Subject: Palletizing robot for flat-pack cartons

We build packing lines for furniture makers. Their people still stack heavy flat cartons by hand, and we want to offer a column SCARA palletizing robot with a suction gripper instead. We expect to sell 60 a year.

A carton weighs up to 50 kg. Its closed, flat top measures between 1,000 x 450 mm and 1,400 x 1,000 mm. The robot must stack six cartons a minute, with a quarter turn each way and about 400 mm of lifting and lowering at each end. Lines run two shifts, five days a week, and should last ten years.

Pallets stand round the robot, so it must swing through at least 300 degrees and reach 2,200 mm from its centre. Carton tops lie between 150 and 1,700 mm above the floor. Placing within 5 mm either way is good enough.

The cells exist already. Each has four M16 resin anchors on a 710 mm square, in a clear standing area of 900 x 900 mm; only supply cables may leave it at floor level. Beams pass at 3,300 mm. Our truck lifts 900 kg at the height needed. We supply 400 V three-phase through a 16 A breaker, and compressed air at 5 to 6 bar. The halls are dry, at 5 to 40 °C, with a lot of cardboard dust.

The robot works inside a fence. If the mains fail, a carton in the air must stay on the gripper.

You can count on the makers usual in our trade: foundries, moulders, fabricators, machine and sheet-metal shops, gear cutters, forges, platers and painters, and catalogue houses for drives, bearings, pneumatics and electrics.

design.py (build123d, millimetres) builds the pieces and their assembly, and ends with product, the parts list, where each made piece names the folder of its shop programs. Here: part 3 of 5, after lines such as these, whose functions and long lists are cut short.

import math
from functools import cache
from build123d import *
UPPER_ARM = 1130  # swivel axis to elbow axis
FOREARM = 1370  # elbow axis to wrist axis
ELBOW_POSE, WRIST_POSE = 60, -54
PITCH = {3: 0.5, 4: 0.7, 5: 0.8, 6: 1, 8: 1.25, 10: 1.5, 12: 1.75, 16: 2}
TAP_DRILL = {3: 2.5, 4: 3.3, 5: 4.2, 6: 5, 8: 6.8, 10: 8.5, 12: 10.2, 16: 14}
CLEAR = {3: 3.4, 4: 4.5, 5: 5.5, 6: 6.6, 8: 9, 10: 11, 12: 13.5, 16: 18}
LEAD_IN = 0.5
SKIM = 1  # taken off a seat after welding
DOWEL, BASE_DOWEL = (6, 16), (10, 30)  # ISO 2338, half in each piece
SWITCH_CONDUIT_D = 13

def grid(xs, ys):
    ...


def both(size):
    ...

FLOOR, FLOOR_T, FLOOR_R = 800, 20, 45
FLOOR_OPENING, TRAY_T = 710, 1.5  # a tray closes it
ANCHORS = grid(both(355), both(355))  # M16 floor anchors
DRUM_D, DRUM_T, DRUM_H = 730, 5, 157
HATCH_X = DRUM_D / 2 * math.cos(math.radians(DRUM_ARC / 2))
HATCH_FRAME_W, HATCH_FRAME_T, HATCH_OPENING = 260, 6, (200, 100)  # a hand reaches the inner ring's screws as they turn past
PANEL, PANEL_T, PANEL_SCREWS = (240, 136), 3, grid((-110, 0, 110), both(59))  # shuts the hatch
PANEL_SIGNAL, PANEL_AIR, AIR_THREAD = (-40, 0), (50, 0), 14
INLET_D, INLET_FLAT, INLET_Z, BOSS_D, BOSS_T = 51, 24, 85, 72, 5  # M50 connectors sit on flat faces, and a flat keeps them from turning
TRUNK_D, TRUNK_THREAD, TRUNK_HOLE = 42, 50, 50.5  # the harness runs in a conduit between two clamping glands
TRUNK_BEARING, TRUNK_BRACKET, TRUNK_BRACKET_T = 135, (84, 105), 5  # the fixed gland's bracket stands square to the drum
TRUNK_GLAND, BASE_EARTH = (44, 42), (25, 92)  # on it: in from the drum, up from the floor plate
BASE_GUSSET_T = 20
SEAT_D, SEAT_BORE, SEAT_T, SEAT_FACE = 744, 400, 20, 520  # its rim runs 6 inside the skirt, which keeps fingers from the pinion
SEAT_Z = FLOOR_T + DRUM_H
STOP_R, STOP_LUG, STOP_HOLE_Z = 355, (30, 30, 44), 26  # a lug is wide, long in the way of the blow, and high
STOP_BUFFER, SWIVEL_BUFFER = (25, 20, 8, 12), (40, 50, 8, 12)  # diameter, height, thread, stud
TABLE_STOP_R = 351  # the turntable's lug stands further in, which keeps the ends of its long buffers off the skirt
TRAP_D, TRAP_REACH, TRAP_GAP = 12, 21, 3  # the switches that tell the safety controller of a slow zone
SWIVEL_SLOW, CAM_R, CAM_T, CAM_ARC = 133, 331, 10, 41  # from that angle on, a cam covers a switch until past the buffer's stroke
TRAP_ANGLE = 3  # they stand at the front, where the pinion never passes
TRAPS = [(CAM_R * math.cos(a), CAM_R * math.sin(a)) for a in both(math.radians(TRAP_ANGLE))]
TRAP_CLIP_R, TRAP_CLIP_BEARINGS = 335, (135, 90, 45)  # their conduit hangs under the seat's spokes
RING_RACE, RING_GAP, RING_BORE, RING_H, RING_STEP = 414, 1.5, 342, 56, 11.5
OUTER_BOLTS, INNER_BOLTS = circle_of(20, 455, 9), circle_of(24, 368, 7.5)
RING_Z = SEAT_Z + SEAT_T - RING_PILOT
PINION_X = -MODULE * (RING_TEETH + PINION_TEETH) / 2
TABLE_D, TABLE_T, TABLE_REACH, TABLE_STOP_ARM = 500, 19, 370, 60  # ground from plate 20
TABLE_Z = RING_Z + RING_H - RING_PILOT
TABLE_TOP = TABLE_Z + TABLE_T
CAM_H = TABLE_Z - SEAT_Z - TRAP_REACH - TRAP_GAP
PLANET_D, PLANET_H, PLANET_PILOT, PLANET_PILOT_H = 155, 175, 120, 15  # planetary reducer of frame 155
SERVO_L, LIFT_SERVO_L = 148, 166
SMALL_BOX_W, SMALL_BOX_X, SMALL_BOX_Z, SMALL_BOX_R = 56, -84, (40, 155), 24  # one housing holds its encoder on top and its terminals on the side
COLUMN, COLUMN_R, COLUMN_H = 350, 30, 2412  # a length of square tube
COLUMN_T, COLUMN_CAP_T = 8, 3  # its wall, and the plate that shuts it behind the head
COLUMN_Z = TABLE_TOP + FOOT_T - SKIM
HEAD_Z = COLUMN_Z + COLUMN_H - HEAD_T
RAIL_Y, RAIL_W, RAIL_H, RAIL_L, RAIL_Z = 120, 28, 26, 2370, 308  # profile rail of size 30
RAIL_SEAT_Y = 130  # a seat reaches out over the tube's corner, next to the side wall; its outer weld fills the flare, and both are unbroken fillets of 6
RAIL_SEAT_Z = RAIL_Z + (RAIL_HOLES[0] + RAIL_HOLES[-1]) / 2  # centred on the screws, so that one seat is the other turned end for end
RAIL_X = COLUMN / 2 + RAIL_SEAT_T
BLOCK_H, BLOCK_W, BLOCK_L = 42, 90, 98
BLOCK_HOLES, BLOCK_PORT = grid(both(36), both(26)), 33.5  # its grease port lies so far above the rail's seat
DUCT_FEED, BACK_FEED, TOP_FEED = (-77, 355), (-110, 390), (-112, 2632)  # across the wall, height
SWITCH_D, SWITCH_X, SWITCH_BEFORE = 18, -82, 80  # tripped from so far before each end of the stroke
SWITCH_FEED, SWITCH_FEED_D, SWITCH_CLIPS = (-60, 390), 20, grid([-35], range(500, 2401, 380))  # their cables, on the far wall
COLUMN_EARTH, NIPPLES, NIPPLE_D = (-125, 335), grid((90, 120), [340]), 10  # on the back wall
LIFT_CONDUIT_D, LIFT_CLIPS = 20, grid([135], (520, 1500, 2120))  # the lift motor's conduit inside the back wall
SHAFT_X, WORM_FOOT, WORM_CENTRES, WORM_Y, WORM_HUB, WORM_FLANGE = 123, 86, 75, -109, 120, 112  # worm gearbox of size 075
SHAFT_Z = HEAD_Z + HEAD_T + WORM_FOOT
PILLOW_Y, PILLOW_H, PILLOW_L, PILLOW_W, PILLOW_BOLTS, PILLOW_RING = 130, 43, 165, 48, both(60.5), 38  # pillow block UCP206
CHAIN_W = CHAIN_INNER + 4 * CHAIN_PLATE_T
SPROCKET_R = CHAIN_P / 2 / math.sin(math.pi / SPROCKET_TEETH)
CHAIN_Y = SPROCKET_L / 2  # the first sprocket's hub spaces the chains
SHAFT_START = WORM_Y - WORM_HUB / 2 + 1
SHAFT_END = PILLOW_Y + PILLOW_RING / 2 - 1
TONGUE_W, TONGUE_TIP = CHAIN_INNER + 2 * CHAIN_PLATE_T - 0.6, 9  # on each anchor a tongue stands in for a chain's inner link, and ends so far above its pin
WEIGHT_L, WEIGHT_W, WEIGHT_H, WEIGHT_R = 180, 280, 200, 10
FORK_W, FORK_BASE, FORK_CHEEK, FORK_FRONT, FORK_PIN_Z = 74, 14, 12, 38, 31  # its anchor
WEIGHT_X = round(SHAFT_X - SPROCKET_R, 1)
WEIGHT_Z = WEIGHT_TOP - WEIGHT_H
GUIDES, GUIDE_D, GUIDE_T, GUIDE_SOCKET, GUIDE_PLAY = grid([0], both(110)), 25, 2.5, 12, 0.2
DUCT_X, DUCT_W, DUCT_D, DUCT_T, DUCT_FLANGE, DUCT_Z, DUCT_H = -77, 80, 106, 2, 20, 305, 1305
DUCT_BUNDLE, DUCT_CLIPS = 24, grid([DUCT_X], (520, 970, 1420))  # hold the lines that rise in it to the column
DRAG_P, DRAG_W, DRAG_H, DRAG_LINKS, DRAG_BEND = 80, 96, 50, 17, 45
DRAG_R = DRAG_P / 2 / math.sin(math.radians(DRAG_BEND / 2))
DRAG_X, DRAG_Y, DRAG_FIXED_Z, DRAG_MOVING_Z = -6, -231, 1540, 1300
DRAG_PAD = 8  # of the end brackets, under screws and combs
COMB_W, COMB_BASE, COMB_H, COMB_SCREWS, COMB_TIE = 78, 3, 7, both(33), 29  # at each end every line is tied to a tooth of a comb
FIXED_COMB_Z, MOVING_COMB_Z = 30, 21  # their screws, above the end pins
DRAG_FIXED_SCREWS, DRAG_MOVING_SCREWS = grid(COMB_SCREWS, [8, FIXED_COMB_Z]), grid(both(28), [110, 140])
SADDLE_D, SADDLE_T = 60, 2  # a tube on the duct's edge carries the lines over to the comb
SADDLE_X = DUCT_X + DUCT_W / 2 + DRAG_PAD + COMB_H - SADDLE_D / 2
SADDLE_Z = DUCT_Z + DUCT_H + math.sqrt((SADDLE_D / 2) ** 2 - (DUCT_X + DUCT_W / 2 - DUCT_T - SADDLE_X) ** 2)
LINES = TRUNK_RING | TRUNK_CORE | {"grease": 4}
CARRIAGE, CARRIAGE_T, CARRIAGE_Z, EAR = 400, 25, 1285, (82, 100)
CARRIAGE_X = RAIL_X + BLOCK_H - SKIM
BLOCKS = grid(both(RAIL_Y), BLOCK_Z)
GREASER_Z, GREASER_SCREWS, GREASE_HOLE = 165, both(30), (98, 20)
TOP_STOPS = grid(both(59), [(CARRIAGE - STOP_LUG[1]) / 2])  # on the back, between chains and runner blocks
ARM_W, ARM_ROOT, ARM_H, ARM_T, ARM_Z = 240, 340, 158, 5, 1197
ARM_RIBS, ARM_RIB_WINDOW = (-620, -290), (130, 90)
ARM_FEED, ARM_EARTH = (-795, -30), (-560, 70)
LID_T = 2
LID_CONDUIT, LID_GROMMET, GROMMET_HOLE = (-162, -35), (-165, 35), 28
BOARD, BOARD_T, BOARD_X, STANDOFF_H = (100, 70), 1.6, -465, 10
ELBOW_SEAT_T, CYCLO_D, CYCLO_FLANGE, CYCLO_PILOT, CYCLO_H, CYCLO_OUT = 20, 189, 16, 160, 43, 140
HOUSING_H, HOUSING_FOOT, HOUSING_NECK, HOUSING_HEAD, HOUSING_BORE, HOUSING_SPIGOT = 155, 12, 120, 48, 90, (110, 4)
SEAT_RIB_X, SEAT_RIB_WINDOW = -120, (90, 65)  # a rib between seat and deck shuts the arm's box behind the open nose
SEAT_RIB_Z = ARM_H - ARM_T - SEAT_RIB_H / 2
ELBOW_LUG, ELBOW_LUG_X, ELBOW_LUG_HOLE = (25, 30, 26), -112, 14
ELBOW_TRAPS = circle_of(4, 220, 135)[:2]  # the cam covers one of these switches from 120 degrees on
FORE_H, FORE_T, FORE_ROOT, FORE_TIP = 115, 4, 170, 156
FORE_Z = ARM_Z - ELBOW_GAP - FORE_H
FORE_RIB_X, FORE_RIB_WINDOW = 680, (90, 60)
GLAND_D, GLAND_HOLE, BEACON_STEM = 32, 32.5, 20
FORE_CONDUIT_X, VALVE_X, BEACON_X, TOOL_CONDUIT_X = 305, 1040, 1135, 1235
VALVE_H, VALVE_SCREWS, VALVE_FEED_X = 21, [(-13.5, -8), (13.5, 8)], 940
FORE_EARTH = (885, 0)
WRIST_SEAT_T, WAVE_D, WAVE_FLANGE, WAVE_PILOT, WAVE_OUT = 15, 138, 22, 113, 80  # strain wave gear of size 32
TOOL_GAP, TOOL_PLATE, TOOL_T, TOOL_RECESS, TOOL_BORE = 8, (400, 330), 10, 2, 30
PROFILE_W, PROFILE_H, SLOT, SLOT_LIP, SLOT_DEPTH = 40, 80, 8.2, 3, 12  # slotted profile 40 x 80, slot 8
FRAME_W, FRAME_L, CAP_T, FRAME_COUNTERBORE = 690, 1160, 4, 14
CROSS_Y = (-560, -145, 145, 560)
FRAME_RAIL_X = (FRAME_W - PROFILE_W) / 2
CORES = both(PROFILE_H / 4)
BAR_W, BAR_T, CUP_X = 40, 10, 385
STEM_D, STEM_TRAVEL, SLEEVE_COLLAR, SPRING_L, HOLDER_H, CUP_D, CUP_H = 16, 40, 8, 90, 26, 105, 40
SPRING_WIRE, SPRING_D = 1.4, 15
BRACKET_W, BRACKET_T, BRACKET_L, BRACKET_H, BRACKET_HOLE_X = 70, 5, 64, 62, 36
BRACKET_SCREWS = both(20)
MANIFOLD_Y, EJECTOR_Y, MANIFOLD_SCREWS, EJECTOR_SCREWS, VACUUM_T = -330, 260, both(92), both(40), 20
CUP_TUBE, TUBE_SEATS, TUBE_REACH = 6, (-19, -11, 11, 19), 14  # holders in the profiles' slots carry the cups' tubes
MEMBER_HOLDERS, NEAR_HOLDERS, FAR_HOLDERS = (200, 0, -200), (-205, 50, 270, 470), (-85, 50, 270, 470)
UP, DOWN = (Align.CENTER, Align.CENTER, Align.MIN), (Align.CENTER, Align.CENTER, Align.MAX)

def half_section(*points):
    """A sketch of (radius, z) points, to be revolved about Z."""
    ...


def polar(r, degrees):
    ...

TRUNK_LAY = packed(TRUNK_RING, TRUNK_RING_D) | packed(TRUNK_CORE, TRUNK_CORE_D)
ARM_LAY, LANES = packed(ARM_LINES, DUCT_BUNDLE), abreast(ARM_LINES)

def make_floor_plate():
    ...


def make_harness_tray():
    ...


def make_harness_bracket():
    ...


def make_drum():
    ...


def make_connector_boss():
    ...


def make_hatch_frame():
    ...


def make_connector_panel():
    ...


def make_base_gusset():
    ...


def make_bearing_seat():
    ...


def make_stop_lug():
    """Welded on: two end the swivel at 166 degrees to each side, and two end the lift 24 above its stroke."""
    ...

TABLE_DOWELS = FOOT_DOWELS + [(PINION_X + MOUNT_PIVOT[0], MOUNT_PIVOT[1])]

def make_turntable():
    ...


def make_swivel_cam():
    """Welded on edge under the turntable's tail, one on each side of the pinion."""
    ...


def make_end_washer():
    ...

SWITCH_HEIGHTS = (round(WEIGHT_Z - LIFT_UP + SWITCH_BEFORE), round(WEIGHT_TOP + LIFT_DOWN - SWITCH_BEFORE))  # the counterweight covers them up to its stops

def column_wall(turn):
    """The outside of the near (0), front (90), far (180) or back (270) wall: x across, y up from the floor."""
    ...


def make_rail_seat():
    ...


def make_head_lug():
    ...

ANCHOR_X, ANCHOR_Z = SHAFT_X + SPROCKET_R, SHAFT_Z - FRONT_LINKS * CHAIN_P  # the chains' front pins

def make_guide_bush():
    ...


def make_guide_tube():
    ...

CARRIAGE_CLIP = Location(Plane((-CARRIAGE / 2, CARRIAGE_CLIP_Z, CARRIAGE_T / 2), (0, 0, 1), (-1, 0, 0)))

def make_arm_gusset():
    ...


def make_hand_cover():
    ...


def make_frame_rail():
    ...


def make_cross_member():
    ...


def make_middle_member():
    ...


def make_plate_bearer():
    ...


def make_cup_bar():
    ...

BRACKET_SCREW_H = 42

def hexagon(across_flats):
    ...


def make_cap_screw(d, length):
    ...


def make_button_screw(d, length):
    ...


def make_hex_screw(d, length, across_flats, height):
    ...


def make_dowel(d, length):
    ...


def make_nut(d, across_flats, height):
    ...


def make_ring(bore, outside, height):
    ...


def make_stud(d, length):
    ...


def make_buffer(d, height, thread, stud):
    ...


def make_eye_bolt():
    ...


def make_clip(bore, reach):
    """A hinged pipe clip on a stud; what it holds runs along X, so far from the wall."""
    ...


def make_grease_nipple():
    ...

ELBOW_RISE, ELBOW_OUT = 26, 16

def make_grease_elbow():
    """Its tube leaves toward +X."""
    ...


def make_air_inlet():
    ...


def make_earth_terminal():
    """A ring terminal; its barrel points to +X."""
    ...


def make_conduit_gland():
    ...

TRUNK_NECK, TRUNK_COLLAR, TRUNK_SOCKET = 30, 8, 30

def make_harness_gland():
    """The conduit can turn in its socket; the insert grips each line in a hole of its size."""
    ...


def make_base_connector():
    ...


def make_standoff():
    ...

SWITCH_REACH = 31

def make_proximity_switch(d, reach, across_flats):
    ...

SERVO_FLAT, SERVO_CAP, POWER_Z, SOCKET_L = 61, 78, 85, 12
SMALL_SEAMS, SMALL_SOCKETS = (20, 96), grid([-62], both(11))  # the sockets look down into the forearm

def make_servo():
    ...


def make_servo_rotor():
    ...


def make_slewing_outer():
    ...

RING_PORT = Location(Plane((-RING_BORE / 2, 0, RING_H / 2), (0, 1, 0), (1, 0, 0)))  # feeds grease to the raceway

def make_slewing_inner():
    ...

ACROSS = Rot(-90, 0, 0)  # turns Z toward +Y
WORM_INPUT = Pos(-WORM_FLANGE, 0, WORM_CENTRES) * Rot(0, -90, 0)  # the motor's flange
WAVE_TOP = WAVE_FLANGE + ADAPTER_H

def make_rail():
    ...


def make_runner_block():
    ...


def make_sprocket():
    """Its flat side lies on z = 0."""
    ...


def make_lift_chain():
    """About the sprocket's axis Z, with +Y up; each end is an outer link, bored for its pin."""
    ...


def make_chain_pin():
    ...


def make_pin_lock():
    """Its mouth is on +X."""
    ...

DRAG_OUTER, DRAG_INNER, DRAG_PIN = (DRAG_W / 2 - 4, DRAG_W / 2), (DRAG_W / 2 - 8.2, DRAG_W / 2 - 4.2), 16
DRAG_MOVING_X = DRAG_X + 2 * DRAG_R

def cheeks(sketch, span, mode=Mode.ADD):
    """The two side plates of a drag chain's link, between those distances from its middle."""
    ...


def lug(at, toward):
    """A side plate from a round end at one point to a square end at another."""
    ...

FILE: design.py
def make_drag_link():
    with BuildPart() as part:
        cheeks(lug((0, 0), (DRAG_P - 26, 0)), DRAG_OUTER)
        cheeks(lug((DRAG_P, 0), (26, 0)), DRAG_INNER)
        with Locations((DRAG_P / 2, 0, 0)):
            Box(28, DRAG_W, DRAG_H)
            with Locations(*[(0, 0, z) for z in both(DRAG_H / 2 - 2)]):
                Box(54, 2 * DRAG_INNER[0], 4)
            Box(DRAG_P, 2 * DRAG_INNER[0], DRAG_H - 8, mode=Mode.SUBTRACT)
            with Locations(*grid([0], both(14))):
                Box(34, 7, DRAG_H, mode=Mode.SUBTRACT)
        with Locations(*grid([DRAG_P], both(DRAG_OUTER[0]))):
            Cylinder(DRAG_PIN / 2 - 0.15, 8, rotation=(90, 0, 0))
        with Locations(ACROSS):
            Hole(DRAG_PIN / 2)
    return part.part


DRAG_BACK, DRAG_FRONT = DUCT_X + DUCT_W / 2 - DRAG_X, CARRIAGE_X - DRAG_MOVING_X


def make_drag_fixed_end():
    with BuildPart() as part:
        cheeks(lug((0, 0), (0, 64)), DRAG_INNER)
        with Locations((DRAG_BACK, 0, 0)):
            Box(DRAG_PAD, 2 * DRAG_INNER[1], FIXED_COMB_Z + 12, align=(Align.MIN, Align.CENTER, Align.MIN))
        with Locations(*grid([0], both(DRAG_OUTER[0]))):
            Cylinder(DRAG_PIN / 2 - 0.15, 8, rotation=(90, 0, 0))
        with Locations(Plane.YZ), Locations(*DRAG_FIXED_SCREWS):
            Hole(CLEAR[5] / 2)
    return part.part


def make_drag_moving_end():
    with BuildPart() as part:
        cheeks(lug((0, 0), (0, 150)), DRAG_OUTER)
        with Locations((-DRAG_H / 2, 0, MOVING_COMB_Z + 25)):  # the comb's pad reaches down between the last link's cheeks
            Box(DRAG_PAD, DRAG_W, 18, align=(Align.MIN, Align.CENTER, Align.MAX))
            Box(DRAG_PAD, COMB_W, 32, align=(Align.MIN, Align.CENTER, Align.MAX))
        with Locations((DRAG_FRONT, 0, 95)):
            Box(6, DRAG_W, 55, align=(Align.MAX, Align.CENTER, Align.MIN))
        with Locations(ACROSS):
            Hole(DRAG_PIN / 2)
        with Locations(Plane.YZ), Locations(*DRAG_MOVING_SCREWS, *grid(COMB_SCREWS, [MOVING_COMB_Z])):
            Hole(CLEAR[5] / 2)
    return part.part


def make_strain_relief(hand):
    """A comb whose teeth point to +X, with a tie drawn tight round each tooth and its line."""
    with BuildPart() as part:
        Box(14, COMB_W, COMB_BASE, align=UP)
        with Locations((10, 0)):
            Box(6, COMB_W, COMB_H - 1, align=UP)
        for name, lane in LANES.items():
            d = LINES[name]
            with Locations((10, hand * lane, COMB_H + 0.3)):
                Box(COMB_TIE - 3, d - 1, 5, align=(Align.MIN, Align.CENTER, Align.MAX))
            with BuildSketch(Plane.YZ.offset(COMB_TIE)), Locations((hand * lane, COMB_H + d / 2)):
                Circle(d / 2 + 0.8)
                Rectangle(d + 1.6, d / 2 + 5.5, align=(Align.CENTER, Align.MAX))
            extrude(amount=2.3, both=True)
            with Locations(Plane.YZ), Locations((hand * lane, COMB_H + d / 2)):
                Hole(d / 2)
        with Locations(*grid([0], COMB_SCREWS)):
            Hole(CLEAR[5] / 2)
    return part.part


def drag_pins(lift):
    """The drag chain's pins (x, z) at that lift: down the duct, round a half circle and up to the carriage."""
    def laid(centre_z):
        def on_path(s):
            turn = min(max((s - DRAG_FIXED_Z + centre_z) / DRAG_R, 0), math.pi)
            straight = s - DRAG_FIXED_Z + centre_z - turn * DRAG_R
            return (DRAG_X + DRAG_R * (1 - math.cos(turn)), centre_z - DRAG_R * math.sin(turn) + abs(straight))

        runs = [0]
        for _ in range(DRAG_LINKS):
            s = runs[-1] + DRAG_P
            for _ in range(8):
                s += DRAG_P - math.dist(on_path(runs[-1]), on_path(s))
            runs.append(s)
        return [on_path(s) for s in runs]

    centre_z = 900
    for _ in range(12):
        centre_z += (DRAG_MOVING_Z + lift - laid(centre_z)[-1][1]) / 2
    return laid(centre_z)


def drag_headings(lift):
    pins = drag_pins(lift)
    return [math.degrees(math.atan2(b[1] - a[1], b[0] - a[0])) for a, b in zip(pins, pins[1:])]


def drag_bends(lift):
    headings = drag_headings(lift)
    return [b - a for a, b in zip([-90, *headings], headings)]


# ================================================================ bought units: air, signals and frame fittings
def make_greaser():
    with BuildPart() as part:
        Box(76, 16, 14, align=UP)
        with Locations(*[(x, -8, 7) for x in (-18, -6, 6, 18)]):
            Cylinder(4.5, 16, rotation=(90, 0, 0), align=UP)
        with Locations((-38, 0, 7)):
            Cylinder(4.5, 10, rotation=(0, -90, 0), align=UP)  # inlet
        with Locations(*grid(GREASER_SCREWS, [0])):
            Hole(CLEAR[5] / 2)
    return part.part


BEACON_D, BEACON_BASE, BEACON_H = 86, 45, 150
BEACON_NECK, BEACON_NECK_H = 72, 8  # the lens screws on


def make_beacon_base():
    with BuildPart() as part:
        revolve(half_section((4, -12), (BEACON_STEM / 2, -12), (BEACON_STEM / 2, 0), (39, 0), (39, BEACON_BASE), (4, BEACON_BASE)), Axis.Z)
        with Locations((0, 0, BEACON_BASE)):
            Cylinder(BEACON_NECK / 2, BEACON_NECK_H, align=UP)
            Cylinder(BEACON_NECK / 2 - 3, BEACON_NECK_H, align=UP, mode=Mode.SUBTRACT)
    return part.part


def make_beacon_lens():
    r, h = BEACON_D / 2, BEACON_H - BEACON_BASE
    with BuildPart() as part:
        revolve(half_section((BEACON_NECK / 2, 0), (r + 1, 0), (r + 1, 10), (r - 1, 12), (r - 3, h - 14), (r - 8, h - 5), (r - 18, h), (0, h), (0, h - 3), (r - 19, h - 3),
                             (BEACON_NECK / 2, h - 15)), Axis.Z)
        with Locations((0, 0, 10)), PolarLocations(r - 3, 12):
            Cylinder(2.5, h - 26, align=UP)  # ribs
    return part.part


def make_valve():
    with BuildPart() as part:
        Box(48, 26, VALVE_H, align=UP)
        with Locations(*[(-24, y, 11) for y in both(6.5)]):
            Cylinder(6, 12, rotation=(0, -90, 0), align=UP)
        with Locations((0, 0, VALVE_H)):
            Box(18, 22, 8, align=UP)
        with Locations(*[(-36, y, 11) for y in both(6.5)]):
            Cylinder(2.5, 14, rotation=(0, 90, 0), align=UP, mode=Mode.SUBTRACT)
        with Locations((-21, 0, 11)):
            Cylinder(2.5, 18, rotation=(90, 0, 0), mode=Mode.SUBTRACT)
        with Locations(*VALVE_SCREWS):
            Hole(CLEAR[4] / 2)
    return part.part


MANIFOLD_PORTS, MANIFOLD_INLET, MANIFOLD_VENT, PORT_Z = [-70 + 20 * k for k in range(8)], 70, -20, VACUUM_T / 2


def make_manifold():
    """Its back lies on z = 0; the outlets point to -Y, the inlet and the release valve's port to +Y."""
    with BuildPart() as part:
        Box(204, 30, VACUUM_T, align=UP)
        with Locations((MANIFOLD_INLET, 15, PORT_Z)):
            Cylinder(7.5, 10, rotation=(-90, 0, 0), align=UP)
        with Locations((0, 0, PORT_Z)):
            Cylinder(5, 160, rotation=(0, 90, 0), mode=Mode.SUBTRACT)
            with Locations(*grid(MANIFOLD_PORTS, [0])):
                Cylinder(2, 25, rotation=(90, 0, 0), align=UP, mode=Mode.SUBTRACT)
            with Locations((MANIFOLD_INLET, 0), (MANIFOLD_VENT, 0)):
                Cylinder(3, 25, rotation=(-90, 0, 0), align=UP, mode=Mode.SUBTRACT)
            with Locations(*grid(MANIFOLD_PORTS, [-15])):
                Cylinder(10 / 2, 9, rotation=(-90, 0, 0), align=UP, mode=Mode.SUBTRACT)
            with Locations((MANIFOLD_VENT, 15)):
                Cylinder(10 / 2, 9, rotation=(90, 0, 0), align=UP, mode=Mode.SUBTRACT)
        with Locations(*grid(MANIFOLD_SCREWS, [0])):
            Hole(CLEAR[8] / 2)
    return part.part


FLOW_VALVE_L, FITTING_THREAD, FITTING_RISE, FITTING_OUT = 18, 7, 10, 16
CUP_SWITCH_D, CUP_SWITCH_L, CUP_SWITCH_ENTRIES = 16, 40, (25, 34)


def make_flow_valve():
    with BuildPart() as part:
        extrude(hexagon(14), 8)
        revolve(half_section((0, -7), (5, -7), (5, 0), (6.5, 0), (6.5, FLOW_VALVE_L), (0, FLOW_VALVE_L)), Axis.Z)
        Hole(2)
        with Locations((0, 0, FLOW_VALVE_L)):
            Hole(10 / 2, FITTING_THREAD + 2)
    return part.part


def make_cup_switch():
    with BuildPart() as part:
        Cylinder(10 / 2, FITTING_THREAD, align=DOWN)
        extrude(hexagon(13), FITTING_RISE + 7)
        with Locations((0, 0, FITTING_RISE)):
            Cylinder(5.5, FITTING_OUT, rotation=(0, 90, 0), align=UP)
            Cylinder(2, FITTING_OUT, rotation=(0, 90, 0), align=UP, mode=Mode.SUBTRACT)
        Hole(2.5, FITTING_RISE + 3)
        with Locations((0, 0, CUP_SWITCH_L)):
            Cylinder(CUP_SWITCH_D / 2, CUP_SWITCH_L - FITTING_RISE - 7, align=DOWN)
        chamfer(part.edges().sort_by(Axis.Z)[-1], 1)
    return part.part


def make_tube_holder():
    """Two barbed legs snap into a slot 8, whose face is z = 0; the tubes snap into its seats and run along X."""
    leg = SLOT / 2
    with BuildPart() as part:
        with BuildSketch(Plane.YZ):
            Polygon((0, 6), (leg - 1, 6), (leg - 1, -6), (leg - 0.4, -6), (leg + 0.5, -SLOT_LIP), (leg, -SLOT_LIP), (leg, 6), (leg + 1.5, 6), (leg + 1.5, 0), (12, 0),
                    (TUBE_SEATS[-1] + 4, TUBE_REACH - 5), (TUBE_SEATS[-1] + 4, TUBE_REACH + 2), (7, TUBE_REACH + 2), (6, 10), (0, 10), align=None)
            mirror(about=Plane.YZ)
            with Locations(*grid(TUBE_SEATS, [TUBE_REACH])):
                Circle(CUP_TUBE / 2, mode=Mode.SUBTRACT)
        extrude(amount=5, both=True)
    return part.part


def make_release_valve():
    with BuildPart() as part:
        extrude(hexagon(16), 10)
        revolve(half_section((2, -8), (5, -8), (5, 0), (7, 0), (7, 10), (9.5, 10), (9.5, 42), (0, 42), (0, 3), (2, 3)), Axis.Z)
        with Locations((0, 0, 7)):
            Cylinder(2, 20, rotation=(0, 90, 0), mode=Mode.SUBTRACT)  # its air inlet
    return part.part


def make_ejector():
    with BuildPart() as part:
        Box(100, 32, VACUUM_T, align=UP)
        with Locations((0, 0, VACUUM_T)):
            Box(44, 30, 14, align=UP)  # vacuum switch
        with Locations(Plane.YZ.offset(50)), Locations((0, PORT_Z)):
            Cylinder(9.5, 36, align=UP)  # silencer
        with Locations(Plane.YZ.offset(-50)), Locations(*grid(both(8), [PORT_Z])):
            Cylinder(7, 12, align=DOWN)
        with Locations(Plane.YZ.offset(-62)), Locations(*grid(both(8), [PORT_Z])):
            Cylinder(2.5, 42, align=UP, mode=Mode.SUBTRACT)  # air and vacuum ports
        with Locations((0, 0, PORT_Z)):
            Box(52, 22, 8, mode=Mode.SUBTRACT)  # the room of its nozzles
            with Locations((20, 5)):
                Cylinder(2.5, 66, rotation=(0, 90, 0), align=UP, mode=Mode.SUBTRACT)
        with Locations(*grid(EJECTOR_SCREWS, [0])):
            Hole(CLEAR[8] / 2)
    return part.part


def make_slot_nut():
    """For slot 8; the profile's face is z = 0."""
    side = [(4, -0.5), (4, -SLOT_LIP), (9.7, -SLOT_LIP), (9.7, -7.6), (6.3, -11)]
    with BuildPart() as part:
        with BuildSketch(Plane.YZ):
            Polygon(*side, *[(-y, z) for y, z in side[::-1]], align=None)
        extrude(amount=10, both=True)
        with Locations((0, 0, -0.5)):
            Box(10, 10, SLOT_LIP - 0.5, align=DOWN, mode=Mode.SUBTRACT)
        Hole(8 / 2)
    return part.part


def make_end_cap():
    """One peg is round; the other is a blade, which leaves the distance of the profile's cores free."""
    peg = TAP_DRILL[8] / 2 + 0.02
    with BuildPart() as part:
        with BuildSketch():
            RectangleRounded(PROFILE_W, PROFILE_H, 2)
        extrude(amount=CAP_T)
        with BuildSketch():
            with Locations((0, CORES[0])):
                Circle(peg)
                Rectangle(2 * peg, 2, mode=Mode.INTERSECT)
            with Locations((0, CORES[1])):
                Circle(peg)
        extrude(amount=-8)
        chamfer(part.edges().group_by(Axis.Z)[0], LEAD_IN)
    return part.part


STEM_TOP, HOLDER_Z = 26, -SLEEVE_COLLAR - SPRING_L


def make_stem_sleeve():
    with BuildPart() as part:
        extrude(hexagon(22), -SLEEVE_COLLAR)
        Cylinder(STEM_D / 2, STEM_TOP, align=UP)
        Hole(10 / 2)
    return part.part


def make_stem_rod():
    stop, foot = -SLEEVE_COLLAR - STEM_TRAVEL, HOLDER_Z - HOLDER_H
    with BuildPart() as part:
        revolve(half_section((0, STEM_TOP + 10), (6.5, STEM_TOP + 10), (6.5, STEM_TOP), (4.97, STEM_TOP), (4.97, stop), (5.9, stop), (5.9, foot), (5, foot), (5, foot - 9), (0, foot - 9)), Axis.Z)
        extrude(Plane.XY.offset(HOLDER_Z) * hexagon(20), -HOLDER_H)
        with Locations((0, 0, foot + 9)):
            Cylinder(5.5, 24, rotation=(0, 90, 0), align=UP)  # plugged side port
        Hole(2.5)
    return part.part


def make_stem_spring():
    return make_ring(SPRING_D - 2 * SPRING_WIRE, SPRING_D, SPRING_L)


def make_cup():
    r = CUP_D / 2
    with BuildPart() as part:
        revolve(half_section((5, 0), (14, 0), (16, -4), (34, -5), (36, -12), (42, -14), (44, -21), (40, -24), (47, -29), (r, 1 - CUP_H), (r - 1, -CUP_H), (44, -31), (35, -24), (39, -19),
                             (33, -15), (5, -15)), Axis.Z)
    return part.part


# ================================================================ places
FLIP = Rot(180, 0, 0)
PLANET, MOUNT = Pos(PINION_X, 0, COLUMN_Z), Pos(PINION_X, 0, TABLE_TOP)
SWIVEL_MOTOR = PLANET * Pos(0, 0, PLANET_H) * Rot(0, 0, -90)
RAILS = [Location(Plane((RAIL_X, y, RAIL_Z + RAIL_L / 2), (0, 0, 1), (1, 0, 0))) for y in both(RAIL_Y)]
RAIL_SEATS = [Location(Plane((COLUMN / 2, side * RAIL_SEAT_Y, RAIL_SEAT_Z), (0, 0, side), (1, 0, 0))) for side in both(1)]
NEAR_WALL, FAR_WALL, BACK_WALL = column_wall(0), column_wall(180), column_wall(270)
DUCT = NEAR_WALL * Pos(DUCT_X, DUCT_Z)
HEAD = Pos(0, 0, HEAD_Z)
SHAFT = Pos(SHAFT_X, 0, SHAFT_Z) * ACROSS
WORM = Pos(SHAFT_X, WORM_Y, SHAFT_Z)
LIFT_MOTOR = WORM * WORM_INPUT * Rot(0, 0, -90)
PILLOW = Pos(SHAFT_X, PILLOW_Y, SHAFT_Z)
WEIGHT = Pos(WEIGHT_X, 0, WEIGHT_Z)
PLATE = Location(Plane((CARRIAGE_X, 0, CARRIAGE_Z), (0, 1, 0), (1, 0, 0)))
CHAIN_ENDS = [Pos(ANCHOR_X, 0, ANCHOR_Z), WEIGHT * Pos(0, 0, WEIGHT_H + FORK_PIN_Z)]
BUSHES = [WEIGHT * Pos(x, y, z) * turn for z, turn in ((0, FLIP), (WEIGHT_H, Location())) for x, y in GUIDES]
ARM = Pos(UPPER_ARM, 0, ARM_Z)
LID = ARM * Pos(0, 0, ARM_H)
CIRCUIT = ARM * Pos(BOARD_X, 0, ARM_T + STANDOFF_H)
ELBOW_MOTOR = ARM * Pos(0, 0, CYCLO_H + HOUSING_H)
FORE = Pos(UPPER_ARM, 0, FORE_Z) * Rot(0, 0, ELBOW_POSE)
FORE_TOP = FORE * Pos(0, 0, FORE_H)
WRIST = FORE * Pos(FOREARM, 0, 0)
WAVE = WRIST * Pos(0, 0, WRIST_SEAT_T)
WRIST_MOTOR = WAVE * Pos(0, 0, WAVE_TOP)
TOOL = WRIST * Pos(0, 0, -TOOL_GAP - TOOL_T) * Rot(0, 0, WRIST_POSE)
BARS = [TOOL * Pos(0, y, -PROFILE_H - BAR_T) for y in CROSS_Y]
STEMS = [bar * Pos(x, 0, 0) for bar in BARS for x in both(CUP_X)]
FLANK = TOOL * Location(Plane((FRAME_W / 2, 0, -PROFILE_H / 2), (0, 1, 0), (1, 0, 0)))  # the outer face of one frame rail
BRACKET = TOOL * Pos(FRAME_W / 2, 0, CORES[1] - PROFILE_H / 2 - BRACKET_SCREW_H)
MANIFOLD, EJECTOR = FLANK * Pos(MANIFOLD_Y, CORES[0]), FLANK * Pos(EJECTOR_Y, CORES[0])
FLANK_NUTS = [(MANIFOLD_Y + y, CORES[0]) for y in MANIFOLD_SCREWS] + [(EJECTOR_Y + y, CORES[0]) for y in EJECTOR_SCREWS] + [(y, CORES[1]) for y in BRACKET_SCREWS]
INLET = Pos(0, -DRUM_D / 2, INLET_Z) * Rot(90, 0, 0)
HATCH = Location(Plane((HATCH_X, 0, FLOOR_T + DRUM_H / 2), (0, -1, 0), (-1, 0, 0)))
PANEL_FACE = HATCH * Pos(0, 0, HATCH_FRAME_T + PANEL_T)
POWER, SIGNAL, AIR = INLET * Pos(0, 0, BOSS_T), PANEL_FACE * Pos(*PANEL_SIGNAL), PANEL_FACE * Pos(*PANEL_AIR)
SPEED_TRAPS = [Pos(x, y, SEAT_Z) * FLIP for x, y in TRAPS]
ELBOW_SWITCHES = [ARM * Pos(x, y, ELBOW_SEAT_T - SKIM) for x, y in ELBOW_TRAPS]
SWIVEL_CAMS = [Pos(0, 0, TABLE_Z - CAM_H) * Rot(0, 0, start) for start in (SWIVEL_SLOW - TRAP_ANGLE, TRAP_ANGLE - SWIVEL_SLOW - CAM_ARC)]
ELBOW_STOP_LUG = ARM * Pos(ELBOW_LUG_X, 0, -SKIM) * FLIP
LIFT_REACH, CARRIAGE_REACH, DUCT_REACH, SWITCH_CLIP_REACH = 18, 39, 50, 14  # of the clips
TRUNK_HOLD = Rot(0, 0, TRUNK_BEARING) * Location(Plane((DRUM_D / 2 - DRUM_T, -TRUNK_BRACKET_T / 2, FLOOR_T), (-1, 0, 0), (0, 1, 0)))
TRUNK_START = TRUNK_HOLD * Pos(*TRUNK_GLAND) * FLIP
TRAP_HOLDS = [Rot(0, 0, bearing) * Pos(TRAP_CLIP_R, 0, SEAT_Z) * FLIP * Rot(0, 0, 90) for bearing in TRAP_CLIP_BEARINGS]
SWITCH_HOLDS = [FAR_WALL * Pos(x, z) * Rot(0, 0, 90) for x, z in SWITCH_CLIPS]
DUCT_HOLDS = [NEAR_WALL * Pos(x, z) * Rot(0, 0, 90) for x, z in DUCT_CLIPS]
LIFT_HOLDS = [BACK_WALL * Pos(x, z, -COLUMN_T) * FLIP * Rot(0, 0, -90) for x, z in LIFT_CLIPS]
GREASE_NIPPLES = [BACK_WALL * Pos(x, z) for x, z in NIPPLES]
GREASE_ELBOWS = [Pos(RAIL_X + BLOCK_PORT, y, CARRIAGE_Z + z + BLOCK_L / 2) * Rot(0, 0, math.copysign(90, -y)) for y, z in BLOCKS]
CHAIN_PINS = [end * Pos(0, side * (CHAIN_Y + CHAIN_W / 2)) * Rot(-90 * side, 0, turn) for end, turn in zip(CHAIN_ENDS, (180, 0)) for side in both(1)]
GLANDS = [LID * Pos(*LID_CONDUIT, LID_T), FORE_TOP * Pos(FORE_CONDUIT_X, 0), FORE_TOP * Pos(TOOL_CONDUIT_X, 0), BRACKET * Pos(BRACKET_HOLE_X, 0, BRACKET_T)]
STOP_LUGS = [Pos(-STOP_R, 0, SEAT_Z + SEAT_T), Pos(TABLE_STOP_R, 0, TABLE_Z) * FLIP, *[PLATE * Pos(y, z) * Rot(0, 180, 0) for y, z in TOP_STOPS]]
EARTHS = [TRUNK_HOLD * Pos(*BASE_EARTH, TRUNK_BRACKET_T), BACK_WALL * Pos(*COLUMN_EARTH) * Rot(0, 0, 90), ARM * Pos(*ARM_EARTH, ARM_T) * Rot(0, 0, 180), FORE_TOP * Pos(*FORE_EARTH)]
RELEASE = MANIFOLD * Pos(MANIFOLD_VENT, 15, PORT_Z) * ACROSS
CUP_PORTS = (1, 0, 4, 7, 3, 6, 2, 5)  # the manifold's outlet for each stem
CUP_FITTINGS = [MANIFOLD * Pos(MANIFOLD_PORTS[port], -15 - FLOW_VALVE_L, PORT_Z) * Rot(90, 0, {0: 180, 7: 0}.get(port, -90)) for port in CUP_PORTS]
END_HOLDS, MIDDLE_HOLDS = ([TOOL * Pos(x, y + side * PROFILE_W / 2, CORES[0] - PROFILE_H / 2) * Rot(-90 * side, 0, 180) for x in MEMBER_HOLDERS] for y, side in zip(CROSS_Y, (1, -1)))
NEAR_HOLDS, FAR_HOLDS = ([TOOL * Pos(x, y, -PROFILE_H) * FLIP * Rot(0, 0, -90) for y in ys] for x, ys in ((FRAME_RAIL_X, NEAR_HOLDERS), (-FRAME_RAIL_X, FAR_HOLDERS)))
SWITCHES = [FAR_WALL * Pos(SWITCH_X, z) for z in SWITCH_HEIGHTS]
DRAG_PINS, DRAG_HEADINGS = drag_pins(0), drag_headings(0)
DRAG = [Pos(x, DRAG_Y, z) * Rot(0, -heading, 0) for (x, z), heading in zip(DRAG_PINS, DRAG_HEADINGS)]
FIXED_COMB = Location(Plane((DRAG_X + DRAG_BACK + DRAG_PAD, DRAG_Y, DRAG_FIXED_Z + FIXED_COMB_Z), (0, 0, 1), (1, 0, 0)))
MOVING_COMB = Location(Plane((DRAG_MOVING_X - DRAG_H / 2 + DRAG_PAD, DRAG_Y, DRAG_MOVING_Z + MOVING_COMB_Z), (0, 0, -1), (1, 0, 0)))


def socket(motor, root, y, z, turn=0):
    """A plug's place on a motor's -X side; unturned, its cable leaves toward the flange."""
    return motor * Location(Plane((-root - SOCKET_L, y, z), (0, 0, -1), (-1, 0, 0))) * Rot(0, 0, turn)


POWER_PLUGS = [socket(SWIVEL_MOTOR, SERVO_FLAT, 0, POWER_Z), socket(LIFT_MOTOR, SERVO_FLAT, 0, POWER_Z, 90), socket(ELBOW_MOTOR, SERVO_FLAT, 0, POWER_Z)]

SMALL_PLUGS = [socket(SWIVEL_MOTOR, SERVO_CAP / 2, 0, SERVO_L - 17, -90), socket(LIFT_MOTOR, SERVO_FLAT, 0, LIFT_SERVO_L - 17, 90), socket(ELBOW_MOTOR, SERVO_CAP / 2, 0, SERVO_L - 17, 90),
               *[WRIST_MOTOR * Pos(x, y, SMALL_BOX_Z[0] - SOCKET_L) * Rot(0, 180, 0) for x, y in SMALL_SOCKETS]]


def on(place, points, z=0, turn=Location()):
    """Places at these points of a plane."""
    return [place * Pos(x, y, z) * turn for x, y in points]


def spot(place, x=0, y=0, z=0):
    return [round(v, 2) for v in (place * Pos(x, y, z)).position]


def aim(place, x, y, z):
    return [round(v, 4) for v in (place * Pos(x, y, z)).position - place.position]


# ================================================================ cable ways
WORLD = Location()
X, Y, Z, BACK, NEAR, DROP = (1, 0, 0), (0, 1, 0), (0, 0, 1), (-1, 0, 0), (0, -1, 0), (0, 0, -1)


def way(body, place, *stops):
    """Points with their headings, given in a place's coordinates."""
    return [[body, spot(place, *point), aim(place, *Vector(heading).normalized())] for point, heading in stops]


def strand(path, k, count=6, r=8.5):
    """The k-th of the cables that lie round a path."""
    out, last = [], Vector(path[0][2])
    side = last.cross(Vector(1, 2, 3)).normalized()
    for body, point, heading in path:
        along = Vector(heading)
        side = (side - (last + along) * (side.dot(along) / (1 + last.dot(along)))).normalized()
        last = along
        u, v = polar(r, 360 * k / count)
        out.append([body, [round(c, 1) for c in Vector(point) + side * u + along.cross(side) * v], heading])
    return out


def bundled(path, lay):
    """A line at its radius and bearing in a bundle."""
    return strand(path, lay[1], 360, lay[0])


def through(body, clips, reach, seat=0, straight=15):
    return [stop for clip in clips for stop in way(body, clip, *[((x, seat, reach), X) for x in both(straight)])]


def backward(path):
    return [[body, point, [-c for c in heading]] for body, point, heading in path[::-1]]


def into(body, plug, thread):
    return way(body, plug, ((2 * thread + 12, 0, 0.85 * thread), BACK), ((2 * thread, 0, 0.85 * thread), BACK))


def in_drag_chain(name):
    """Over the saddle, and from one comb to the other."""
    y, r = LANES[name], LINES[name] / 2
    over = [way("column", Pos(SADDLE_X, DRAG_Y, SADDLE_Z) * Rot(0, turn, 0), ((0, y, SADDLE_D / 2 + r), X))[0] for turn in range(-90, 91, 45)]
    links = [way(f"drag link {n + 1}", link, ((DRAG_P / 2, y, 0), X))[0] for n, link in enumerate(DRAG)]
    return (over + way("column", FIXED_COMB, *[((x, -y, COMB_H + r), BACK) for x in (COMB_TIE + 8, 10)]) + links
            + way("upper arm", MOVING_COMB, *[((x, y, COMB_H + r), BACK) for x in (COMB_TIE + 4, COMB_TIE - 4)]))


POWER_IN = way("base", POWER, ((0, 0, -20), DROP)) + way("base", WORLD, ((-70, -275, 60), (-1, 0.3, -0.2)), ((-230, -180, 42), (-0.6, 0.8, 0)), ((-295, 20, 42), Y))
SIGNAL_IN = way("base", SIGNAL, ((0, 0, -20), DROP)) + way("base", WORLD, ((-295, 85, 85), (0.1, 1, -0.3)))
AIR_IN = way("base", AIR, ((0, 0, -18), DROP)) + way("base", WORLD, ((-280, 10, 75), (0, 1, -0.2)))
# The conduit lies still on the tray; the lines, which are made for torsion, twist inside it by 130 degrees a metre at most
TRUNK_CONDUIT = (way("base", TRUNK_START, ((0, 0, TRUNK_COLLAR + 1), Z), ((0, 0, TRUNK_SOCKET + 5), Z))
                 + way("base", WORLD, ((10, 300, 42), (1, -0.1, 0)), ((225, 90, 42), (0.3, -1, 0)), ((140, -185, 42), (-1, -0.25, 0)), ((0, -100, 75), (-0.25, 0.8, 0.55)), ((0, 0, 200), Z))
                 + way("column", WORLD, ((0, 0, TABLE_Z - TRUNK_COLLAR - 1), Z)))
TRUNK = way("base", TRUNK_START, ((0, 0, -TRUNK_NECK - 5), Z)) + TRUNK_CONDUIT + way("column", WORLD, ((0, 0, TABLE_Z + TRUNK_NECK + 5), Z))
TRUNK_SIDES = [Vector(beside[1]) - Vector(middle[1]) for beside, middle in zip(strand(TRUNK, 0, 1, 100), TRUNK)]
TRUNK_GLANDS = [Location(Plane(TRUNK_START.position, TRUNK_SIDES[0], Plane(TRUNK_START).z_dir)), Location(Plane((0, 0, TABLE_Z), TRUNK_SIDES[-1], DROP))]
UP_THE_DUCT = (way("column", WORLD, ((-45, -65, DUCT_FEED[1] - 5), (-0.6, -1, 0.2)), ((DUCT_X, -150, DUCT_FEED[1]), NEAR), ((DUCT_X, -182, DUCT_FEED[1]), NEAR),
                   ((DUCT_X, -COLUMN / 2 - DUCT_REACH, DUCT_FEED[1] + 50), Z)) + through("column", DUCT_HOLDS, DUCT_REACH))
TRAP_CONDUIT = through("base", TRAP_HOLDS, SWITCH_CLIP_REACH)
SWITCH_CONDUIT = through("column", SWITCH_HOLDS, SWITCH_CLIP_REACH, straight=25)
CARRIAGE_CONDUIT = (way("upper arm", PLATE * CARRIAGE_CLIP, ((-10, 0, CARRIAGE_REACH), X), ((10, 0, CARRIAGE_REACH), X))
                    + way("upper arm", WORLD, ((292, -230, 1275), (0.15, 0.2, -1)), ((293, -200, 1185), (0, 0.7, -1)), ((291, -125, 1143), Y), ((291, -104, 1143), Y)))
IN_THE_ARM = (way("upper arm", WORLD, ((291, -95, 1143), Y))
              + way("upper arm", ARM, ((*ARM_FEED, -14), Z), ((*ARM_FEED, 18), Z), ((-725, 0, 79), X), ((ARM_RIBS[0] + 30, 0, 79), X)))
# The elbow's conduit is 1100 long and stands off the nose in a bow; the full fold draws it in to 930
ELBOW_CONDUIT = (way("upper arm", GLANDS[0], ((0, 0, 6), Z))
                 + way("upper arm", ARM, ((-110, -100, 208), (0.7, -0.8, 0.1)), ((25, -233, 145), (0.8, -0.5, -0.4)), ((185, -280, 72), (0.9, 0.2, -0.4)), ((262, -130, 42), (-0.2, 1, 0)))
                 + way("forearm", FORE, ((235, -80, 200), (0.65, 0.75, 0))) + way("forearm", GLANDS[1], ((0, 0, 6), DROP)))
TOOL_CONDUIT = (way("forearm", GLANDS[2], ((0, 0, 6), Z)) + way("forearm", WRIST, ((-100, -70, 257), (0.8, -0.9, 0.25)))
                + way("tool", TOOL, ((190, -60, 250), (1, 0.3, -0.2)), ((350, -12, 160), (0.6, 0.2, -1))) + way("tool", GLANDS[3], ((0, 0, 6), DROP)))
TOP_LOOP = way("column", WORLD, ((TOP_FEED[0], -165, TOP_FEED[1]), NEAR), ((TOP_FEED[0], -204, TOP_FEED[1] + 40), Z), ((TOP_FEED[0], -165, TOP_FEED[1] + 92), (0, 1, 0.4)), ((TOP_FEED[0], -80, TOP_FEED[1] + 106), Y))
LIFT_CONDUIT = through("column", LIFT_HOLDS, LIFT_REACH, straight=30)
LIFT_CONDUIT += way("column", WORLD, ((-135, -115, TOP_FEED[1] - 60), (0.2, 0, 1))) + TOP_LOOP
BOARD_SOCKETS = {"supply": (-42, 0)} | {name: (28, 8 * k - 21) for k, name in enumerate(("valve", "release", "beacon", "vacuum", "grip", "elbow right", "elbow left"))}


def power(k):
    return strand(POWER_IN, k, 5, 11)


def signal(k):
    return strand(SIGNAL_IN, k, 7, 11)


def to_a_trap(k):
    start = way("base", SIGNAL, ((5 * k - 2.5, 17, -20), DROP)) + way("base", WORLD, ((-295, 110, 145), (0.2, 1, 0.3)))
    return start + strand(TRAP_CONDUIT, k, 2, 2.2) + way("base", SPEED_TRAPS[k], ((8 * k - 12, -40, 54 - 8 * k), Y), ((0, 0, 22), DROP))


def to_a_limit_switch(k):
    x, z = SWITCH_FEED[0] + both(3)[k], SWITCH_FEED[1]
    hole = way("column", FAR_WALL, ((x + 5, z - 20, -90), (-0.2, 0.5, 1)), ((x, z, -12), Z), ((x, z, 4), Z), ((x + both(5)[k], z + 28, 26), Y))
    tail = way("column", SWITCHES[k], ((10 + 12 * k, -36, 36), (-0.4, 1, 0.5)), ((0, 0, 22), DROP))
    return in_the_trunk(("lower switch", "upper switch")[k]) + hole + (SWITCH_CONDUIT if k else []) + tail


def to_an_elbow_switch(name, k):
    (x, y), side = BOARD_SOCKETS[name], ELBOW_TRAPS[k][1]
    return (way("upper arm", CIRCUIT, ((x, y, BOARD_T), Z), ((x + 30, y, 35), X)) + way("upper arm", ARM, ((ARM_RIBS[1], side / 8, 50), X), ((SEAT_RIB_X + ARM_T, side / 4, SEAT_RIB_Z), (1, side / 200, 0)))
            + way("upper arm", ELBOW_SWITCHES[k], ((0, 0, 22), DROP)))


def in_the_trunk(name):
    return bundled(TRUNK, TRUNK_LAY[name])


def to_the_arm(name):
    return in_the_trunk(name) + bundled(UP_THE_DUCT, ARM_LAY[name]) + in_drag_chain(name) + bundled(CARRIAGE_CONDUIT + IN_THE_ARM, ARM_LAY[name])


def to_the_forearm(k, r=9):
    before = way("upper arm", ARM, ((ARM_RIBS[1], LID_CONDUIT[1], 79), X), ((*LID_CONDUIT, ARM_H - 22), Z))
    after = way("forearm", FORE, ((FORE_CONDUIT_X, 0, FORE_H - 16), DROP), ((FORE_CONDUIT_X + 50, 0, FORE_H / 2), X), ((FORE_RIB_X + 50, 0, FORE_H / 2), X))
    return strand(before + ELBOW_CONDUIT + after, k, 8, r)


def to_the_tool(k):
    before = way("forearm", FORE, ((TOOL_CONDUIT_X - 45, 0, 50), X), ((TOOL_CONDUIT_X, 0, FORE_H - 16), Z))
    return strand(before + TOOL_CONDUIT + way("tool", GLANDS[3], ((0, 0, -20), DROP)), k, 4, 6.5)


def out_of_the_back(name, k, *stops):
    y, z = -BACK_FEED[0], BACK_FEED[1]
    hole = way("column", WORLD, ((-70, 55, z - 8), (-1, 0.8, 0.3)), ((-150, y, z), BACK), ((-195, y, z), BACK))
    return in_the_trunk(name) + strand(hole, k, 3, 6) + way("column", WORLD, *stops)


def to_the_head(name, k):
    return in_the_trunk(name) + strand(LIFT_CONDUIT, k, 2, 4.5)


def to_the_elbow_motor(name, k):
    return to_the_arm(name) + strand(way("upper arm", ARM, ((ARM_RIBS[1], LID_GROMMET[1], 79), X), ((*LID_GROMMET, ARM_H - 15), Z), ((*LID_GROMMET, ARM_H + 12), Z)), k, 2, 4.5)


def to_the_wrist_motor(name, k):
    y = SMALL_SOCKETS[k][1]
    return to_the_arm(name) + to_the_forearm(k) + way("forearm", FORE, ((TOOL_CONDUIT_X - 90, 3 * y, FORE_H / 2), X), ((TOOL_CONDUIT_X - 20, 3 * y, 90), (1, 0, 0.3))) + into("forearm", SMALL_PLUGS[3 + k], 12)


def from_the_board(name, k):
    x, y = BOARD_SOCKETS[name]
    return way("upper arm", CIRCUIT, ((x, y, BOARD_T), Z), ((x + 30, y, 45), X)) + to_the_forearm(k)


def at_the_valve(y, z=11):
    return way("forearm", FORE_TOP, ((VALVE_FEED_X - 40, y, -55), X), ((VALVE_FEED_X, y, -14), Z), ((VALVE_FEED_X, y, 4), Z), ((VALVE_FEED_X + 28, y, z + 19), X), ((VALVE_X - 36, y, z), (1, 0, -0.4)))


def onto_earth(body, k):
    return way(body, EARTHS[k], ((32, 0, 8), (-1, 0, -0.4)), ((17, 0, 3), BACK))


def to_a_cup(k):
    """From the manifold, from holder to holder, and out under a rail in a bow that lets the stem rise."""
    side, low = both(1)[k % 2], -PROFILE_H - TUBE_REACH
    held = lambda holders, seat: through("tool", holders, TUBE_REACH, TUBE_SEATS[seat], 8)
    corner = lambda lane: way("tool", TOOL, ((-278 - 5 * lane, CROSS_Y[1] - 45 - 9 * lane, low), BACK))
    run = (held(END_HOLDS, 0), [], held(MIDDLE_HOLDS, 1) + corner(2), [], held(MIDDLE_HOLDS, 2) + corner(1) + held(FAR_HOLDS[:2], 2), held(NEAR_HOLDS[:2], 1),
           held(MIDDLE_HOLDS, 3) + corner(0) + held(FAR_HOLDS, 3), held(NEAR_HOLDS, 0))[k]
    y, toward = CROSS_Y[k // 2], 1 if k > 1 else -1
    under = [((side * (FRAME_W / 2 + 5), y - toward * 58, low - 4), (side, 0.2 * toward, 0))] if run else []
    bow = way("tool", TOOL, *under, ((side * (CUP_X + 8), y - toward * 48, -55), Z), ((side * (CUP_X + 4), y - toward * 24, -28), (-0.2 * side, toward, 0)))
    return way("tool", CUP_FITTINGS[k], ((FITTING_OUT, 0, FITTING_RISE), X)) + run + bow + way(f"cup {k + 1}", STEMS[k], ((0, 0, STEM_TOP + 10), DROP))


SWITCHED_PORTS = MANIFOLD_PORTS[::-1]


def at_a_cup_switch(k, entry):
    return way("tool", MANIFOLD, ((SWITCHED_PORTS[k], -15 - FLOW_VALVE_L - CUP_SWITCH_ENTRIES[entry], PORT_Z + CUP_SWITCH_D / 2), DROP))


def switch_link(k):
    """From one cup switch to the next, with three cores: 24 V out, and the middle and the outer string back."""
    a, b = SWITCHED_PORTS[k:k + 2]
    bow = way("tool", MANIFOLD, (((a + b) / 2, -15 - FLOW_VALVE_L - CUP_SWITCH_ENTRIES[k % 2], PORT_Z + (CUP_SWITCH_D + a - b) / 2), BACK))
    return backward(at_a_cup_switch(k, k % 2)) + bow + at_a_cup_switch(k + 1, k % 2)


def chain_run(y):
    hub, wide = Pos(SHAFT_X, 0, SHAFT_Z), y + math.copysign(9, y)  # over the sprocket it follows the outer plates
    arc = [((SPROCKET_R * math.cos(a), wide, SPROCKET_R * math.sin(a)), (-math.sin(a), 0, math.cos(a))) for a in map(math.radians, range(0, 181, 45))]
    return (way("upper arm", CHAIN_ENDS[0], ((0, y, TONGUE_TIP), Z)) + way("column", hub, ((SPROCKET_R, y, -130), Z), ((SPROCKET_R, wide, -50), Z), *arc[:2]) + way("lift shaft", hub, arc[2])
            + way("column", hub, *arc[3:], ((-SPROCKET_R, wide, -50), DROP), ((-SPROCKET_R, y, -130), DROP)) + way("counterweight", CHAIN_ENDS[1], ((0, y, TONGUE_TIP), DROP)))


def grease_line(k):
    (y, z), x = BLOCKS[k], (-18, -6, 6, 18)[k]
    hole, side = (x / 5, GREASE_HOLE[0] + 3 * math.copysign(1, z)), math.copysign(1, y)
    behind = [((side * 55, 125, -18), (side, 0.6, -0.3)), ((side * 82, 175, -18), (side * 0.1, 1, 0.2))] if z > 0 else [((side * 55, -10, -12), (side * 0.3, -1, 0))]
    return (way("upper arm", PLATE, ((x, GREASER_Z - 24, CARRIAGE_T + 7), NEAR), ((*hole, CARRIAGE_T + 2), DROP), ((*hole, -2), DROP), *behind)
            + way("upper arm", GREASE_ELBOWS[k], ((ELBOW_OUT, 0, ELBOW_RISE), BACK)))


GREASE_SUPPLY = (way("column", GREASE_NIPPLES[1], ((0, 0, -16), DROP)) + bundled(UP_THE_DUCT, ARM_LAY["grease"])[1:] + in_drag_chain("grease")
                 + way("upper arm", WORLD, ((DRAG_MOVING_X, DRAG_Y + 24, 1340), (0.3, -0.3, 1)), ((243, -222, 1372), (1, 0.4, 0)))
                 + way("upper arm", PLATE, ((-150, 80, CARRIAGE_T + 8), (1, 0.2, 0)), ((-112, 135, CARRIAGE_T + 8), (0.6, 1, 0)), ((-48, GREASER_Z, CARRIAGE_T + 7), X)))
RING_GREASE = (way("column", GREASE_NIPPLES[0], ((0, 0, -16), DROP)) + way("column", WORLD, ((-115, -50, 285), (0.1, 0.6, -1)))
               + way("column", Pos(0, 0, RING_Z) * RING_PORT, ((0, 0, 14), DROP)))


def cable(d, path, finish="black rubber"):
    return {"d": d, "finish": finish, "through": path}


def palletizing_cycle(*stations):
    show, last, rest = [], (0, 0, 0, 0), drag_bends(0)
    for *goal, seconds in stations:
        count = max(round(abs(goal[1] - last[1]) / DRAG_P), 1)
        for n in range(1, count + 1):
            now = [round(a + (b - a) * n / count, 1) for a, b in zip(last, goal)]
            links = {f"drag link {k + 1}": round(bend - rest[k], 2) for k, bend in enumerate(drag_bends(now[1])) if k not in (0, 3)}
            share = (math.acos(1 - 2 * n / count) - math.acos(1 - 2 * (n - 1) / count)) / math.pi
            show.append({"move": dict(zip(("swivel", "lift", "elbow", "wrist"), now)) | links, "seconds": round(seconds * share, 2), "steady": count > 1})
        last = goal
    return show


def copies(name, last, first=1):
    return [f"{name}-{k}" for k in range(first, last + 1)]


def put(names, direction, travel):
    return {"put": [names] if isinstance(names, str) else names, "from": list(direction), "travel": travel}


def first(names):
    return {"put": [names] if isinstance(names, str) else names}


def group(name, *steps):
    return {"group": name, "steps": list(steps)}


def made(name, material, finish, **more):
    return {name: {"folder": name.lower().replace(" ", "_"), "material": material, "finish": finish, **more}}


def unit(what, finish, grams, material="steel", **more):
    return {"bought": what, "finish": finish, "material": material, "grams": grams, **more}


def thread(male, d, start, end, pitch=None):
    return {"male": male, "d": d, "pitch": pitch or PITCH[d], "from": list(start), "to": list(end)}


def tapped(d, points, z0, z1, place=WORLD):
    return [thread(False, d, spot(place, x, y, z0), spot(place, x, y, z1)) for x, y in points]


def socket_thread(d, root, y, z):
    return thread(True, d, (-root - SOCKET_L, y, z), (-root - 1, y, z), 1)


if __name__ == "__main__":
    gusset, rail_seat, head_lug, rail, block, standoff = make_base_gusset(), make_rail_seat(), make_head_lug(), make_rail(), make_runner_block(), make_standoff()
    servo, rotor, washer, sprocket, chain, chain_pin = make_servo(), make_servo_rotor(), make_end_washer(), make_sprocket(), make_lift_chain(), make_chain_pin()
    bush, guide, eye, switch = make_guide_bush(), make_guide_tube(), make_eye_bolt(), make_proximity_switch(SWITCH_D, SWITCH_REACH, 24)
    lug_piece, arm_gusset, link, gland, frame_rail, cross, bar = make_stop_lug(), make_arm_gusset(), make_drag_link(), make_conduit_gland(), make_frame_rail(), make_cross_member(), make_cup_bar()
    slot_nut, cap, sleeve, rod, spring, cup = make_slot_nut(), make_end_cap(), make_stem_sleeve(), make_stem_rod(), make_stem_spring(), make_cup()
    connector, pin_lock, nipple, grease_elbow = make_base_connector(), make_pin_lock(), make_grease_nipple(), make_grease_elbow()
    hand_cover, middle, bearer, flow_valve = make_hand_cover(), make_middle_member(), make_plate_bearer(), make_flow_valve()
    trap, swivel_cam, harness_gland, cup_switch, tube_holder = make_proximity_switch(TRAP_D, TRAP_REACH, 17), make_swivel_cam(), make_harness_gland(), make_cup_switch(), make_tube_holder()
    shaft_ends = (SHAFT * Pos(0, 0, SHAFT_START - 1) * FLIP, SHAFT * Pos(0, 0, SHAFT_END + 1))
    upright = Rot(90, 0, 0)
    assembly = Compound(children=[
        WORLD * make_floor_plate(),  # Floor plate-1
        Pos(0, 0, FLOOR_T - TRAY_T) * make_harness_tray(),  # Harness tray-1
        Pos(0, 0, FLOOR_T) * make_drum(),  # Drum-1
        INLET * make_connector_boss(),  # Connector boss-1
        HATCH * make_hatch_frame(),  # Hatch frame-1
        HATCH * Pos(0, 0, HATCH_FRAME_T) * make_connector_panel(),  # Connector panel-1
        *[p * make_button_screw(5, 10) for p in on(PANEL_FACE, PANEL_SCREWS)],  # Panel screw
        *[Rot(0, 0, 45 + 90 * k) * Pos(DRUM_D / 2, BASE_GUSSET_T / 2, FLOOR_T) * upright * gusset for k in range(4)],  # Base gusset
        Pos(0, 0, SEAT_Z) * make_bearing_seat(),  # Bearing seat-1
        *[p * make_stud(16, 48) for p in on(WORLD, ANCHORS, 48)],  # Anchor stud
        *[p * make_ring(17, 30, 3) for p in on(WORLD, ANCHORS, FLOOR_T)],  # Anchor washer
        *[p * make_nut(16, 24, 14.8) for p in on(WORLD, ANCHORS, FLOOR_T + 3)],  # Anchor nut
        POWER * connector,  # Base connector-1
        SIGNAL * connector,  # Signal connector-1
        AIR * make_air_inlet(),  # Air inlet-1
        *[p * Pos(0, 0, -wall) * FLIP * make_ring(50, 62, 8) for p, wall in ((INLET, DRUM_D / 2 - math.sqrt((DRUM_D / 2 - DRUM_T) ** 2 - 31 ** 2)), (SIGNAL, PANEL_T))],  # Connector nut
        TRUNK_HOLD * make_harness_bracket(),  # Harness bracket-1
        *[p * harness_gland for p in TRUNK_GLANDS],  # Harness gland
        *[p * Pos(0, 0, -wall) * FLIP * make_ring(TRUNK_THREAD, 62, 8) for p, wall in zip(TRUNK_GLANDS, (TRUNK_BRACKET_T, TABLE_T))],  # Connector nut
        *[p * trap for p in SPEED_TRAPS],  # Swivel switch
        *[p * make_clip(SWITCH_CONDUIT_D, SWITCH_CLIP_REACH) for p in TRAP_HOLDS + SWITCH_HOLDS],  # Switch clip
        *[p * lug_piece for p in STOP_LUGS],  # Stop lug
        *[STOP_LUGS[1] * Pos(0, side * STOP_LUG[1] / 2, STOP_HOLE_Z) * Rot(-90 * side, 0, 0) * make_buffer(*SWIVEL_BUFFER) for side in (1, -1)],  # Swivel buffer
        *[p * Pos(0, STOP_LUG[1] / 2, STOP_HOLE_Z) * ACROSS * make_buffer(*STOP_BUFFER) for p in STOP_LUGS[2:]],  # Stop buffer
        *[p * make_earth_terminal() for p in EARTHS],  # Earth terminal
        *[p * Pos(0, 0, 1) * make_button_screw(5, 6) for p in EARTHS],  # Earth screw
        Pos(0, 0, RING_Z) * make_slewing_outer(),  # Slewing outer ring-1
        *[p * make_hex_screw(12, 65, 18, 7.5) for p in on(WORLD, OUTER_BOLTS, RING_Z + RING_H - RING_STEP)],  # Outer ring screw
        Pos(0, 0, RING_Z) * make_slewing_inner(),  # Slewing inner ring-1
        *[p * make_cap_screw(12, 60) for p in on(WORLD, INNER_BOLTS, RING_Z + RING_STEP, FLIP)],  # Inner ring screw
        Pos(0, 0, TABLE_Z) * make_turntable(),  # Turntable-1
        *[p * swivel_cam for p in SWIVEL_CAMS],  # Swivel cam
        *[p * make_dowel(*BASE_DOWEL) for p in on(WORLD, TABLE_DOWELS, TABLE_TOP - BASE_DOWEL[1] / 2)],  # Base dowel
